**Kick-off: steering universal joint for car builders**

Builders of racing, off-road and one-off cars have to lead the steering shaft round engines and exhausts. They need a compact universal joint that joins two shafts at an angle. We plan for 20,000 a year.

**Fit.** Both shafts are plain steel steering tube, 3/4 in (19.05 mm) outside. The builder has a saw, a welder and hand tools, and never needs to take the joint off the tube again. A tube pushed fully home must not foul the joint.

**Movement.** The joint must turn right round at any bend up to 25 degrees. The output may run up to 15% fast or slow within a turn; builders who want less will fit two joints in phase. Total backlash between the shafts must stay under 0.1 degree.

**Loads.** Normal driving takes up to 30 N m, and a hard pull against a kerb 100 N m, many times over. A wheel striking a rock can send 300 N m through the shaft once. That blow must not break the joint or leave play beyond the backlash limit. All loads apply at any working bend.

**Room.** Straight, the joint may be 110 mm long and must turn inside a 50 mm circle. Mass is 350 g at most.

**Surroundings.** It sits low in the engine bay, in water, salt and grit, with air up to 120 °C beside the exhaust. Nobody will service it after fitting.

**Maker.** A steel forging and machining shop. Once steel is hardened, the shop can only grind it. It makes no bearings, seals or screws, so those are bought.

# The design

## What the shaft puts into the joint

A bend raises the load inside the joint. At 25 degrees, 300 N m in a shaft becomes 300 / cos 25° = 331 N m across the joint's centre, and the 100 N m kerb load becomes 110 N m. I round the peak up to 339 N m (250 lbf ft) and use that for the strike inside the joint. For some margin on angle, I lay the joint out for 32 degrees.

## One cross, two yokes

A rubber disc coupling takes only a few degrees and winds up under load. A constant-velocity ball joint runs evenly, but needs ground ball tracks and a boot. A single cross between two yokes swings the speed ratio between cos 25° and its inverse, 0.91 to 1.10. The brief allows 15%, so the simple joint wins.

## Holding a plain tube

A spline needs a cutter that the builder lacks. A clamp has to hold by friction: 300 N m on a 19.05 mm tube is 31.5 kN at its surface, which at a friction of 0.15 needs 210 kN of grip. No small clamp gives that. So the builder welds the tube in, with one fillet round the hub's end.

The hub is 28 mm across with a 19.15 mm bore, which leaves 0.1 mm for the tube to slip in and a 4.4 mm wall to weld to. A ledge with an 18 mm opening stops the tube 25 mm deep, 23.5 mm from the joint's centre. The tips of the other yoke's ears reach 21 mm from the centre, so they pass the tube at any fold. With the joint straight, the weld lies 41 mm from the nearest bearing, to spare the seals.

## Bearings without play

Plain pins are cheap and strong, but must run loose. A clearance of 0.03 mm at 14.5 mm from the centre gives 0.12 degrees a yoke, or 0.24 for the joint. That fails the backlash limit, so I use needle bearings with a slight preload.

Each is a bought closed cup, 10 x 15 x 10 mm, with 24 needles that run straight on the journal. The middles of opposite rows are 28.94 mm apart, so 339 N m puts 11.7 kN on each bearing. The static rating is 44 x (1 - 1.49/11.49) x 24 x 6.4 x 1.49 = 8.8 kN, or 255 N m. That covers the kerb load 2.3 times, but not the rock strike.

Moving the same bearing out to the 50 mm circle still leaves 9.6 kN on it. A larger or longer bearing would do, but it brings a heavier yoke and a longer cross that is harder to get between the ears. I keep the 15 mm cup: a single blow may leave a shallow dent, but the backlash limit allows only 0.012 mm of play a yoke.

Journals ground to 10 k6 (10.001 to 10.010 mm) set the preload. The needles' bore is 10.000 to 10.004 mm, and pressing the cup in should shrink it by 0.004 to 0.009 mm. That leaves 0.001 to 0.019 mm of preload on the diameter.

The closed cup and a fluorocarbon lip seal in its mouth are there to keep the grease in for life. Ordinary nitrile rubber would be near its limit at 120 °C.

## Keeping the cups in

A snap ring needs a groove, cut before hardening and then moved by it, and this shop can't correct it afterwards with a cutter. A screw head can seat on a pad that is ground after hardening. Each cup therefore gets one ISO 7380 M5 x 6 button-head screw with a locking patch. Its 9.5 mm head overlaps the cup by 1.45 mm.

The cups are pressed in until their floors meet the journal ends, which centres the cross without end play. They then lie 0.03 mm below the pads, so at the drawn sizes tightening a screw doesn't push a cup on to the cross.

## The yoke: room inside, metal outside

The ears must be thick enough to hold the cups, yet leave room for the other yoke to swing between them. The throat is 23 mm wide at its middle and the pads are 38 mm apart, so an ear is 7.5 mm thick there. Draft takes the seat down to 6.6 mm on its loaded flanks, where the pressure is 11.7 kN / (15 x 6.6) = 118 MPa.

The cross is 35.94 mm long and has to enter that 23 mm gap. One journal goes through an empty cup bore while the opposite one swings in past the ear's tip. The tips flare by 30 degrees for this. The flare starts 2.5 mm beyond the cup's axis, so the loaded flanks keep their full length.

A yoke cut from bar needs a piece about 42 mm across and 59 mm long. That weighs 640 g, twice the whole joint, so at 40,000 yokes a year I forge them. The dies part on the plane through the hub and both cup bores, which lets them form the throat. Flat forged faces carry at least 3.5 degrees of draft and 1 mm of stock where they are machined.

The steel is 23MnB4, which hardens through and can still be welded. The hub is turned and bored, the pads milled, and the seats reamed in line; the fits are ground after hardening. A relief 0.15 mm deep in front of the ledge gives the wheel its run-out. The finish is blackening, since zinc would spoil the weld.

## The cross

The needles need a hard track and the arms a tough core, so the cross is forged in 16MnCr5 and case hardened. A 1.5 mm root radius leads from the journal into a 12 mm arm. The weakest section lies 0.4 mm into that radius, 10.1 mm thick and 5.9 mm from the load. Bending there is 11.7 kN x 5.9 mm / 102 mm³ = 680 MPa, before the notch effect. The journals are ground in opposite pairs.

## Order of assembly

1. Slide one journal of the cross into an ear of the first yoke and swing the opposite journal in.
2. Press both greased, sealed cups in together until they meet the journal ends.
3. Fit their two screws.
4. Hook the second yoke over the free journals, and fit its cups and screws in the same way.

## Check against the brief

- **20,000 a year:** met. Forging suits the yokes and crosses, and the rest is bought.
- **Tube and builder's tools:** met. A tube under 19.13 mm slips into the smallest bore (a thicker end is filed down), stops at the ledge and needs one weld.
- **Full turn at 25 degrees:** not shown yet. I estimate 2 mm between the yokes at 32 degrees; the smallest gap in a turn, with forging tolerances, has to be worked out, then confirmed on samples.
- **Speed within 15%:** met, at 10%.
- **Backlash under 0.1 degree:** none by the fits. The shrinkage of the cups is an estimate, so this is to be tested.
- **30 and 100 N m:** met for the bearings' static load, 3.8 kN against 8.8. Their life under repeated loads and preload is still to be calculated. Fatigue of the yoke, cross and weld is to be tested.
- **300 N m once:** to be tested. The needles go past their static rating; at 339 N m the dents should be about 0.4 µm, less than the smallest preload. With a 4 mm fillet, the weld sees 186 MPa in shear. Bending of 300 x tan 25° = 140 N m adds up to 173 MPa, or 254 MPa together. The weld and the cross's notched root must be checked against their steels before release.
- **Size:** met, at 97 mm long (limit 110) and 43.7 mm across the turning screw heads (limit 50).
- **Mass:** met, at about 310 g of 350.
- **Water, salt and grit without service:** to be tested. Blackening hardly resists salt, so a paint for the welded joint must be specified first.
- **120 °C:** the seal rubber suits it. The grease is to be agreed with the bearing maker, and the heat of welding tested.

These weak spots stay open. Only 0.8 mm of metal stands between the screw hole and the cup's seat. The seat's inner edge may start to yield locally at about 130 N m, at 32 degrees with the tightest fits. A 300 N m strike exceeds that, so I need a figure for the seat's lasting set; if the cup loosens, the ear must be thicker. About 0.9 mm of the needles' 6.4 mm has no ear behind it; the rest alone rates 7.5 kN, still above the kerb load. If every tolerance falls the wrong way, a cup stands 0.005 mm above its pad instead of below, and the screw then presses on it, so their nominal depth must be at least 0.035 mm.

design.py (build123d, millimetres) builds the pieces and their assembly, and ends with product, the parts list, where each made piece names the folder of its shop programs. Its other words: bodies: what moves as one, the first standing still; joins: how the copies of a body hold; joints: a tree, each at 0 in the pose drawn; after: joints that move first; stops: copies that meet at the end of a range; order: each copy with the way it comes from, and how far; show: about six seconds of the product at work; stands: false if it is held, hung or bolted down; part_of: the larger machine; yearly: how many are made in a year; spec: the ratings, loads, sizes and flows of such a product; tolerances: datums, sizes and fits that matter, by piece.

FILE: design.py
"""Weld-on steering universal joint: two forged yokes on a cross with four sealed needle bearings."""
from math import asin, atan, cos, degrees, radians, sin, tan

from build123d import *


# Yoke: origin at the middle of the cross, hub along X, cups along Y, forging dies along Z
LENGTH = 48.5  # to the hub's end
HUB_D, HUB_L = 28, 21.5
HUB_BORE = 19.15  # slip fit on 3/4 in (19.05) steering tube; the same in the second yoke
TUBE_DEPTH, STOP_BORE = 25, 18  # a ledge stops the tube short of the other yoke's ears
RELIEF_H, RELIEF_L, RELIEF_RAMP = 0.15, 1.5, 0.6  # run-out for the grinding wheel
HUB_CHAMFER, HUB_ROOT = 0.5, 0.8
COLLAR_D, COLLAR_AT = 30.5, LENGTH - HUB_L
DRAFT, FORK_DRAFT, BLEND = 5, 10, 3
FORK_R, FORK_AT, FORK_ROUND = 18.5, 8.5, 2  # outside of the bow
THROAT_R, THROAT_AT, THROAT_ROUND = 11.5, 9.5, 1.5  # inside of the bow
EAR_R, FLARE, FLARE_AT = 10.5, 30, 2.5
RAMP, RAMP_AT, RAMP_R = 15, 9, 25  # the ears widen toward the collar
PAD = 19  # from the axis to the pad's face
PAD_R, PAD_SPAN, PAD_H = 9, 7, 4.5
PAD_SIDE, PAD_BACK = 15, 37  # slope of the pad's flanks
TRIM_W, TRIM_H, TIP_FLAT, TIP_SLOPE = 4.5, 0.1, 8.9, 45  # where the flash is trimmed: a band on the collar, a flat on the pad's tip
SEAT_D, SEAT_CHAMFER = 14.98, 0.2  # 15 N6, the housing for a drawn cup to ISO 3245
SCREW_AT = 10.8
SCREW_HOLE_L = 9  # right through the ear
STOCK = 1  # on forged faces that are machined

# Cup screw, ISO 7380 M5 x 6
SCREW_D, SCREW_PITCH = 5, 0.8
SCREW_L, SCREW_TIP = 6, 0.6
HEAD_D, HEAD_H, HEAD_RIM, HEAD_TOP, HEAD_R = 9.5, 2.75, 0.4, 3.8, 5
KEY, KEY_DEPTH = 3, 2

# Sealed needle bearing 10 x 15 x 10: origin on the cup's closed end, mouth toward +Z
CUP_D, CUP_ROUND = 15, 0.5
BEARING_BORE = 10  # under the needles, which are graded to the cup: +0.004 / 0 before it is pressed in
RING_D, DIMPLE_D, CUP_STEP = 10.4, 3.2, 0.15  # coined in the floor
CUP_L, CUP_FLOOR, PIP_H = 10, 0.9, 0.1  # the pip behind the dimple bears on the journal's end
CUP_LIP, LIP_BORE, MOUTH_ROUND = 0.5, 10.4, 1  # the rounded mouth leads the cup into its seat
NEEDLE_D, NEEDLE_L, NEEDLE_END, NEEDLE_FLOAT, NEEDLES = 1.49, 6.8, 0.2, 0.2, 24  # 1.5 needles of the smallest grade
NEEDLE_PLAY = 0.002  # the cup shrinks in its seat and takes this up, to a slight preload
SEAL_BACK, SEAL_RIM, SEAL_LIP, SEAL_GRIP = 0.5, 0.6, 0.3, 0.15  # shut in under the cup's lip, and running on the journal
CUP_SUNK = 0.03  # pressed home on its journal, the cup lies under the pad, so the screw's head stops it but can't jam it
CUP_AT = PAD - CUP_SUNK
ROW_AT = CUP_FLOOR + NEEDLE_FLOAT
SEAL_AT = ROW_AT + NEEDLE_L + NEEDLE_FLOAT

# Cross: journals along X and Y
JOURNAL_D, JOURNAL_CHAMFER, JOURNAL_ROOT = 10.01, 0.3, 1.5  # 10 k6, which preloads the needles against backlash
ARM_D, ARM_ROUND, ARM_CONE = 12, 1.5, 15
BODY_D, CROTCH_R = 14.5, 1.5
JOURNAL_END = CUP_AT - CUP_FLOOR - PIP_H  # no end play
SHOULDER = CUP_AT - CUP_L - JOURNAL_ROOT
RACE_D = BEARING_BORE + 2 * NEEDLE_D
LOAD_AT = CUP_AT - ROW_AT - NEEDLE_L / 2  # from the axis to the middle of a row of needles

# Ratings: degrees of bend in use and where an ear meets the other yoke, and the peak N m, beyond which the bearings take damage.
# The needles' static rating (ISO 76, dents of 0.15 micron) is 255 N m; at the peak the dents are 0.4 micron, well within the preload.
WORKING_ANGLE, STOP_ANGLE, TORQUE = 32, 58.5, 339

# Hooking a yoke over the journals, in the yoke's own frame
HOOK_SLIDE, HOOK_SWING, HOOK_DRIFT = 4.6, 27, 0.2
HOOK_PIVOT = (-3, -16.5, 0)
HOOK_LIFT = [(0.5, -10, 0), (5, -20, 0), (25, 0, 0)]

FOLD, SWING = 47, 12
LIE = Pos(0, 0, 21.6) * Rot(0, 19.4, 0) * Rot(-55.8, 0, 0)


def slope(angle):
    return tan(radians(angle))


def yoke_forging():
    """The yoke as forged and trimmed, parted on z = 0."""
    hub_end = LENGTH + STOCK + COLLAR_D / 2 * slope(DRAFT)
    with BuildPart() as pads:
        for drop in (PAD_H, -2 * STOCK):
            span = PAD_SPAN + drop * (slope(PAD_BACK) - slope(PAD_SIDE))
            with BuildSketch(Plane.XZ.offset(PAD - drop)), Locations((span / 2, 0)):
                SlotCenterToCenter(span, 2 * (PAD_R + drop * slope(PAD_SIDE)))
        loft()
        split(bisect_by=Plane.XY)
        split(bisect_by=Plane.XZ.rotated((-DRAFT, 0, 0)).offset(PAD + STOCK + PAD_R * slope(DRAFT)), keep=Keep.BOTTOM)
        mirror(about=Plane.XZ)
    with BuildPart() as forging:
        # bow, blended into the collar
        with BuildSketch():
            SlotArc(Line((-LENGTH, 0), (FORK_AT, 0)), 2 * FORK_R)
        extrude(amount=COLLAR_D, taper=FORK_DRAFT)
        with BuildSketch(Plane.YZ.offset(FORK_AT)):
            Circle(COLLAR_D / 2)
        extrude(amount=hub_end - FORK_AT)
        split(bisect_by=Plane.XY)
        fillet(forging.edges().filter_by(GeomType.BSPLINE), BLEND)
        # outline of the ears
        with BuildSketch(Plane.XZ) as side:
            rise = EAR_R + (hub_end - RAMP_AT) * slope(RAMP)
            Polygon((0, 0), (hub_end, 0), (hub_end - rise * slope(DRAFT), rise), (RAMP_AT, EAR_R), (0, EAR_R), align=None)
            fillet(side.vertices().sort_by_distance((RAMP_AT, EAR_R))[0], RAMP_R)
            Circle(EAR_R)
        extrude(amount=LENGTH, both=True, mode=Mode.INTERSECT)
        fillet(forging.edges().sort_by_distance((RAMP_AT / 4, FORK_R, EAR_R))[0], FORK_ROUND)
        # raised pads
        bow = forging.part
        add(pads.part)
        fillet([edge for edge in new_edges(bow, pads.part, combined=forging.part) if edge.center().Z > 0.01], BLEND)
        # throat, flared at the tips to let the cross swing in
        with BuildSketch():
            SlotArc(Line((-LENGTH, 0), (THROAT_AT, 0)), 2 * THROAT_R)
        extrude(amount=COLLAR_D, taper=-DRAFT, mode=Mode.SUBTRACT)
        fillet(forging.edges(Select.LAST).sort_by(Axis.Z)[-1], THROAT_ROUND)
        with BuildSketch(), Locations((-FLARE_AT, 0)):
            Trapezoid(2 * (THROAT_R + EAR_R * slope(FLARE)), EAR_R, 90 - FLARE, rotation=-90, align=(Align.CENTER, Align.MAX))
        extrude(amount=EAR_R, taper=-DRAFT, mode=Mode.SUBTRACT)
        # flats on the tips
        for side in (1, -1):
            split(bisect_by=Plane((-TIP_FLAT, side * PAD, 0), z_dir=(1, -side * slope(TIP_SLOPE), -slope(DRAFT))))
        mirror(about=Plane.XY)
        # trimmed flash
        for side in (1, -1):
            with Locations((PAD_SPAN + PAD_R, side * (COLLAR_D / 2 + TRIM_H - STOCK / 2), 0)):
                Box(LENGTH - PAD_SPAN - PAD_R, STOCK, TRIM_W, align=(Align.MIN, Align.CENTER, Align.CENTER))
    return forging.part


def make_yoke():
    ledge, relief = LENGTH - TUBE_DEPTH, HUB_BORE / 2 + RELIEF_H
    with BuildPart() as yoke:
        add(yoke_forging())
        # turned hub
        with BuildSketch() as waste:
            Polygon((COLLAR_AT, HUB_D / 2), (LENGTH - HUB_CHAMFER, HUB_D / 2), (LENGTH, HUB_D / 2 - HUB_CHAMFER),
                    (LENGTH, HUB_BORE / 2 + HUB_CHAMFER), (LENGTH - HUB_CHAMFER, HUB_BORE / 2),
                    (ledge + RELIEF_L + RELIEF_RAMP, HUB_BORE / 2), (ledge + RELIEF_L, relief), (ledge, relief),
                    (ledge, STOP_BORE / 2), (THROAT_AT, STOP_BORE / 2),
                    (THROAT_AT, 0), (2 * LENGTH, 0), (2 * LENGTH, COLLAR_D), (COLLAR_AT, COLLAR_D), align=None)
            fillet(waste.vertices().sort_by_distance((COLLAR_AT, HUB_D / 2))[0], HUB_ROOT)
        revolve(axis=Axis.X, mode=Mode.SUBTRACT)
        # pads, cup seats and screw holes
        for face in (Plane.XZ.offset(PAD), Plane.XZ.rotated((180, 0, 0)).offset(PAD)):
            split(bisect_by=face, keep=Keep.BOTTOM)
            with Locations(face):
                CounterSinkHole(SEAT_D / 2, SEAT_D / 2 + SEAT_CHAMFER, PAD, 90)
                with Locations((SCREW_AT, 0)):
                    Hole(SCREW_D / 2, SCREW_HOLE_L)
    return yoke.part


def cross_forging():
    """The cross as it leaves the dies, parted on z = 0."""
    reach = JOURNAL_END + STOCK
    tip = reach + ARM_D / 2 * slope(ARM_CONE)
    with BuildPart() as forging:
        Sphere(BODY_D / 2)
        for axis, turn in ((Axis.X, 0), (Axis.Y, 90)):
            with BuildSketch(Plane.XY.rotated((0, 0, turn))) as arm:
                Polygon((-tip, 0), (tip, 0), (reach, ARM_D / 2), (-reach, ARM_D / 2), align=None)
                fillet(arm.vertices().group_by(Axis.Y)[-1], ARM_ROUND)
            revolve(axis=axis)
        fillet([edge for edge in forging.edges() if edge.geom_type != GeomType.LINE and edge.center().length < ARM_D], CROTCH_R)
    return forging.part


def make_cross():
    radius = JOURNAL_D / 2
    with BuildPart() as cross:
        add(cross_forging())
        with BuildSketch() as waste:
            Polygon((SHOULDER, ARM_D / 2 + STOCK), (SHOULDER, radius), (JOURNAL_END - JOURNAL_CHAMFER, radius),
                    (JOURNAL_END, radius - JOURNAL_CHAMFER), (JOURNAL_END, 0), (2 * PAD, 0), (2 * PAD, ARM_D / 2 + STOCK), align=None)
            fillet(waste.vertices().sort_by_distance((SHOULDER, radius))[0], JOURNAL_ROOT)
        journal_waste = revolve(axis=Axis.X, mode=Mode.PRIVATE)
        with PolarLocations(0, 4):
            add(journal_waste, mode=Mode.SUBTRACT)
    return cross.part


def make_cup():
    race, ring, dimple = RACE_D / 2, RING_D / 2, DIMPLE_D / 2
    outside = [(ring, 0), (ring - CUP_STEP, CUP_STEP), (dimple, CUP_STEP), (dimple - CUP_STEP, 2 * CUP_STEP), (0, 2 * CUP_STEP)]
    inside = [(0, CUP_FLOOR + PIP_H), (dimple - PIP_H, CUP_FLOOR + PIP_H), (dimple, CUP_FLOOR), (race, CUP_FLOOR)]
    with BuildPart() as cup:
        with BuildSketch(Plane.XZ) as section:
            Polygon((race, CUP_L - CUP_LIP), (LIP_BORE / 2, CUP_L - CUP_LIP), (LIP_BORE / 2, CUP_L), (CUP_D / 2, CUP_L),
                    (CUP_D / 2, 0), *outside, *inside, align=None)
            fillet(section.vertices().sort_by_distance((CUP_D / 2, 0))[0], CUP_ROUND)
            fillet(section.vertices().sort_by_distance((CUP_D / 2, CUP_L))[0], MOUTH_ROUND)
        revolve(axis=Axis.Z)
    return cup.part


def make_needles():
    with BuildPart() as needles:
        with BuildSketch(Plane.XY.offset(ROW_AT)):
            with PolarLocations((BEARING_BORE + NEEDLE_D) / 2, NEEDLES):
                Circle((NEEDLE_D - NEEDLE_PLAY) / 2)
        extrude(amount=NEEDLE_L)
        chamfer(needles.edges().filter_by(GeomType.CIRCLE), NEEDLE_END)
    return needles.part


def make_seal():
    """The lip leans toward the mouth, against water and grit."""
    race, bore, edge = RACE_D / 2, LIP_BORE / 2, BEARING_BORE / 2 - SEAL_GRIP
    heel, top = SEAL_AT + SEAL_BACK, CUP_L - CUP_LIP
    with BuildPart() as seal:
        with BuildSketch(Plane.XZ):
            Polygon((bore, SEAL_AT), (race, SEAL_AT), (race, top), (race - SEAL_RIM, top), (race - SEAL_RIM, heel), (bore + SEAL_LIP, heel),
                    (edge + SEAL_LIP, top - SEAL_GRIP), (edge, top - SEAL_LIP), (bore, heel), align=None)
        revolve(axis=Axis.Z)
    return seal.part


def make_screw():
    with BuildPart() as screw:
        with BuildSketch(Plane.XZ):
            with BuildLine():
                Polyline((HEAD_TOP / 2, HEAD_H), (0, HEAD_H), (0, -SCREW_L), (SCREW_D / 2 - SCREW_TIP, -SCREW_L),
                         (SCREW_D / 2, SCREW_TIP - SCREW_L), (SCREW_D / 2, 0), (HEAD_D / 2, 0), (HEAD_D / 2, HEAD_RIM))
                RadiusArc((HEAD_D / 2, HEAD_RIM), (HEAD_TOP / 2, HEAD_H), -HEAD_R)
            make_face()
        revolve(axis=Axis.Z)
        with BuildSketch(Plane.XY.offset(HEAD_H)):
            RegularPolygon(KEY / 2, 6, major_radius=False)
        extrude(amount=-KEY_DEPTH, mode=Mode.SUBTRACT)
    return screw.part


LEFT = LIE * Rot(0, 180 - FOLD, 0)
RIGHT = LIE * Rot(0, 0, -SWING) * Rot(90, 0, 0)
EARS = [yoke * Rot(turn, 0, 0) for yoke in (LEFT, RIGHT) for turn in (90, -90)]  # Z points out through each ear

if __name__ == "__main__":
    yoke, cross, cup, needles, seal, screw = make_yoke(), make_cross(), make_cup(), make_needles(), make_seal(), make_screw()
    seat = Pos(0, 0, CUP_AT) * Rot(180, 0, 0)
    assembly = Compound(children=[
        LEFT * yoke,  # Yoke-1
        RIGHT * yoke,  # Yoke-2
        LIE * Rot(0, 90, 0) * cross,  # Cross-1
        *[ear * seat * cup for ear in EARS],  # Bearing cup
        *[ear * seat * needles for ear in EARS],  # Bearing needles
        *[ear * seat * seal for ear in EARS],  # Seal
        *[ear * Pos(SCREW_AT, 0, PAD) * screw for ear in EARS],  # Cup screw, thread lock
    ])


def point(place, x, y, z):
    return list((place * Pos(x, y, z)).position)


def way(place, x, y, z):
    return list((place * Pos(x, y, z)).position - place.position)


def copies(piece, *numbers):
    return [f"{piece}-{number}" for number in numbers]


def hook_on(yoke, unfold, there):
    """A yoke's way off the cross: it is unfolded, the cross slides into one ear, the other ear swings clear, and it lifts away."""
    straight = yoke * Rot(0, unfold, 0)
    return {**({"turn": {"at": CENTRE, "axis": way(yoke, 0, 1, 0), "angle": unfold}} if unfold else {}),
            "aside": {name: way(straight, 0, -HOOK_SLIDE, 0) for name in there},
            "at": point(straight, *HOOK_PIVOT), "lead": -360 * HOOK_DRIFT / HOOK_SWING,  # a plain swing with no thread
            "path": [way(straight, *move) for move in [(0, 0, HOOK_DRIFT), *HOOK_LIFT]]}


def from_outside(number, *pieces):
    return {"put": [f"{piece}-{number}" for piece in pieces], "from": way(EARS[number - 1], 0, 0, 1), "travel": 15}


def running(turn):
    """The bearings' angles when the joint has turned so far at its working angle."""
    bend, phase = radians(WORKING_ANGLE), radians(turn)
    return {"fold": degrees(atan(tan(bend) * cos(phase))) - FOLD, "swing": degrees(asin(sin(bend) * sin(phase))) - SWING}


CENTRE = point(LIE, 0, 0, 0)
IN_BORE = [LENGTH - HUB_L / 2, 0, HUB_BORE / 2]
ON_JOURNALS = [point(arm, LOAD_AT, 0, JOURNAL_D / 2) for arm in PolarLocations(0, 4)]
ON_ENDS = [point(arm, JOURNAL_END, 0, 0) for arm in PolarLocations(0, 4)]
CUP, ROLLERS, SEAL, SCREW = "Bearing cup", "Bearing needles", "Seal", "Cup screw, thread lock"
BEARING = "universal joint needle bearing 10 x 15 x 10, closed drawn cup, floor height 1 +-0.01, full complement, lip seal, greased"
OUTPUT = ["Yoke-2", *copies(CUP, 3, 4), *copies(SEAL, 3, 4), *copies(SCREW, 3, 4)]
RANGES = {"fold": [-STOP_ANGLE - FOLD, STOP_ANGLE - FOLD], "swing": [-STOP_ANGLE - SWING, STOP_ANGLE - SWING]}

product = {
    "name": "Steering universal joint",
    "yearly": 20000,
    "part_of": "car steering shaft",
    "stands": False,
    "pieces": {
        "Yoke": {"folder": "yoke", "material": "bolt steel 23MnB4", "finish": "blackened steel"},
        "Cross": {"folder": "cross", "material": "case-hardening steel 16MnCr5", "finish": "steel"},
        CUP: {"bought": BEARING, "material": "case-hardened sheet steel", "finish": "bright steel", "grams": 4.4},
        ROLLERS: {"bought": BEARING, "material": "bearing steel 100Cr6", "finish": "bright steel", "grams": 2.2},
        SEAL: {"bought": BEARING, "material": "rubber FKM", "finish": "black rubber", "grams": 0.1},
        SCREW: {"bought": "ISO7380 M5x6", "finish": "black zinc flake"},  # with a locking patch on its thread
    },
    "bodies": {
        "input": ["Yoke-1", *copies(CUP, 1, 2), *copies(SEAL, 1, 2), *copies(SCREW, 1, 2)],
        "cross": ["Cross-1", *copies(ROLLERS, 1, 2, 3, 4)],
        "output": OUTPUT,
    },
    "joins": [[f"{CUP}-{number}", f"Yoke-{(number + 1) // 2}", "press"] for number in (1, 2, 3, 4)],
    # Each range holds with the other hinge straight; bent about both, the yokes meet sooner
    "joints": [
        {"name": "fold", "type": "hinge", "on": "input", "moves": "cross", "at": CENTRE, "axis": way(LIE, 0, 1, 0), "range": RANGES["fold"]},
        {"name": "swing", "type": "hinge", "on": "cross", "moves": "output", "at": CENTRE, "axis": way(LIE, 0, 0, -1), "range": RANGES["swing"],
         "after": {"fold": -FOLD}},
    ],
    "stops": [{"joint": joint, "at": end, "between": ["Yoke-2", "Yoke-1"]} for joint, ends in RANGES.items() for end in ends],
    # Opposite cups are pressed in together, until both meet the journals' ends
    "order": [
        {"put": ["Cross-1"]},
        {"put": ["Yoke-2"], **hook_on(RIGHT, 0, ["Cross-1"])},
        *[from_outside(number, *pieces) for pieces in ([CUP, ROLLERS, SEAL], [SCREW]) for number in (3, 4)],
        {"put": ["Yoke-1"], **hook_on(LEFT, FOLD, ["Cross-1", *OUTPUT, *copies(ROLLERS, 3, 4)])},
        *[from_outside(number, *pieces) for pieces in ([CUP, ROLLERS, SEAL], [SCREW]) for number in (1, 2)],
    ],
    "show": [
        {"move": {"fold": -FOLD, "swing": -SWING}, "seconds": 1},
        {"move": running(0), "seconds": 0.6},
        *[{"move": running(turn), "seconds": 0.15, "steady": True} for turn in range(15, 361, 15)],
        {"move": {"fold": 0, "swing": 0}, "seconds": 0.8},
    ],
    "tolerances": {
        "Yoke": {"general": "ISO 2768-mK", "datums": [[LENGTH, 0, (HUB_D + HUB_BORE) / 4], IN_BORE],
                 "features": [{"at": IN_BORE, "size": [-0.02, 0.03]},
                              *[{"at": [0, side * (PAD - 2), SEAT_D / 2], "size": "H6", "position": 0.03, "ra": 0.8} for side in (1, -1)],
                              *[{"at": [PAD_SPAN, side * PAD, PAD_R - 2], "place": 0.015} for side in (1, -1)],
                              *[{"at": [SCREW_AT, side * (PAD - 2), SCREW_D / 2], "position": 0.1} for side in (1, -1)]]},
        "Cross": {"general": "ISO 2768-mK", "datums": [ON_ENDS[0], ON_JOURNALS[0], ON_JOURNALS[1]],
                  "features": [*[{"at": at, "size": "h6", "position": 0.02, "ra": 0.2} for at in ON_JOURNALS],
                               *[{"at": at, "place": 0.01} for at in ON_ENDS]]},
    },
    "spec": {
        "grams": 310,
        "use": "vehicle",
        # The torque at which the bearings take damage, well over a driver's, as a couple at the rows of needles
        "loads": [{"on": "Yoke-2", "newtons": 1000 * TORQUE / (2 * LOAD_AT), "way": way(RIGHT, 0, 0, side),
                   "at": point(RIGHT, 0, side * LOAD_AT, side * SEAT_D / 2)} for side in (1, -1)],
    },
}
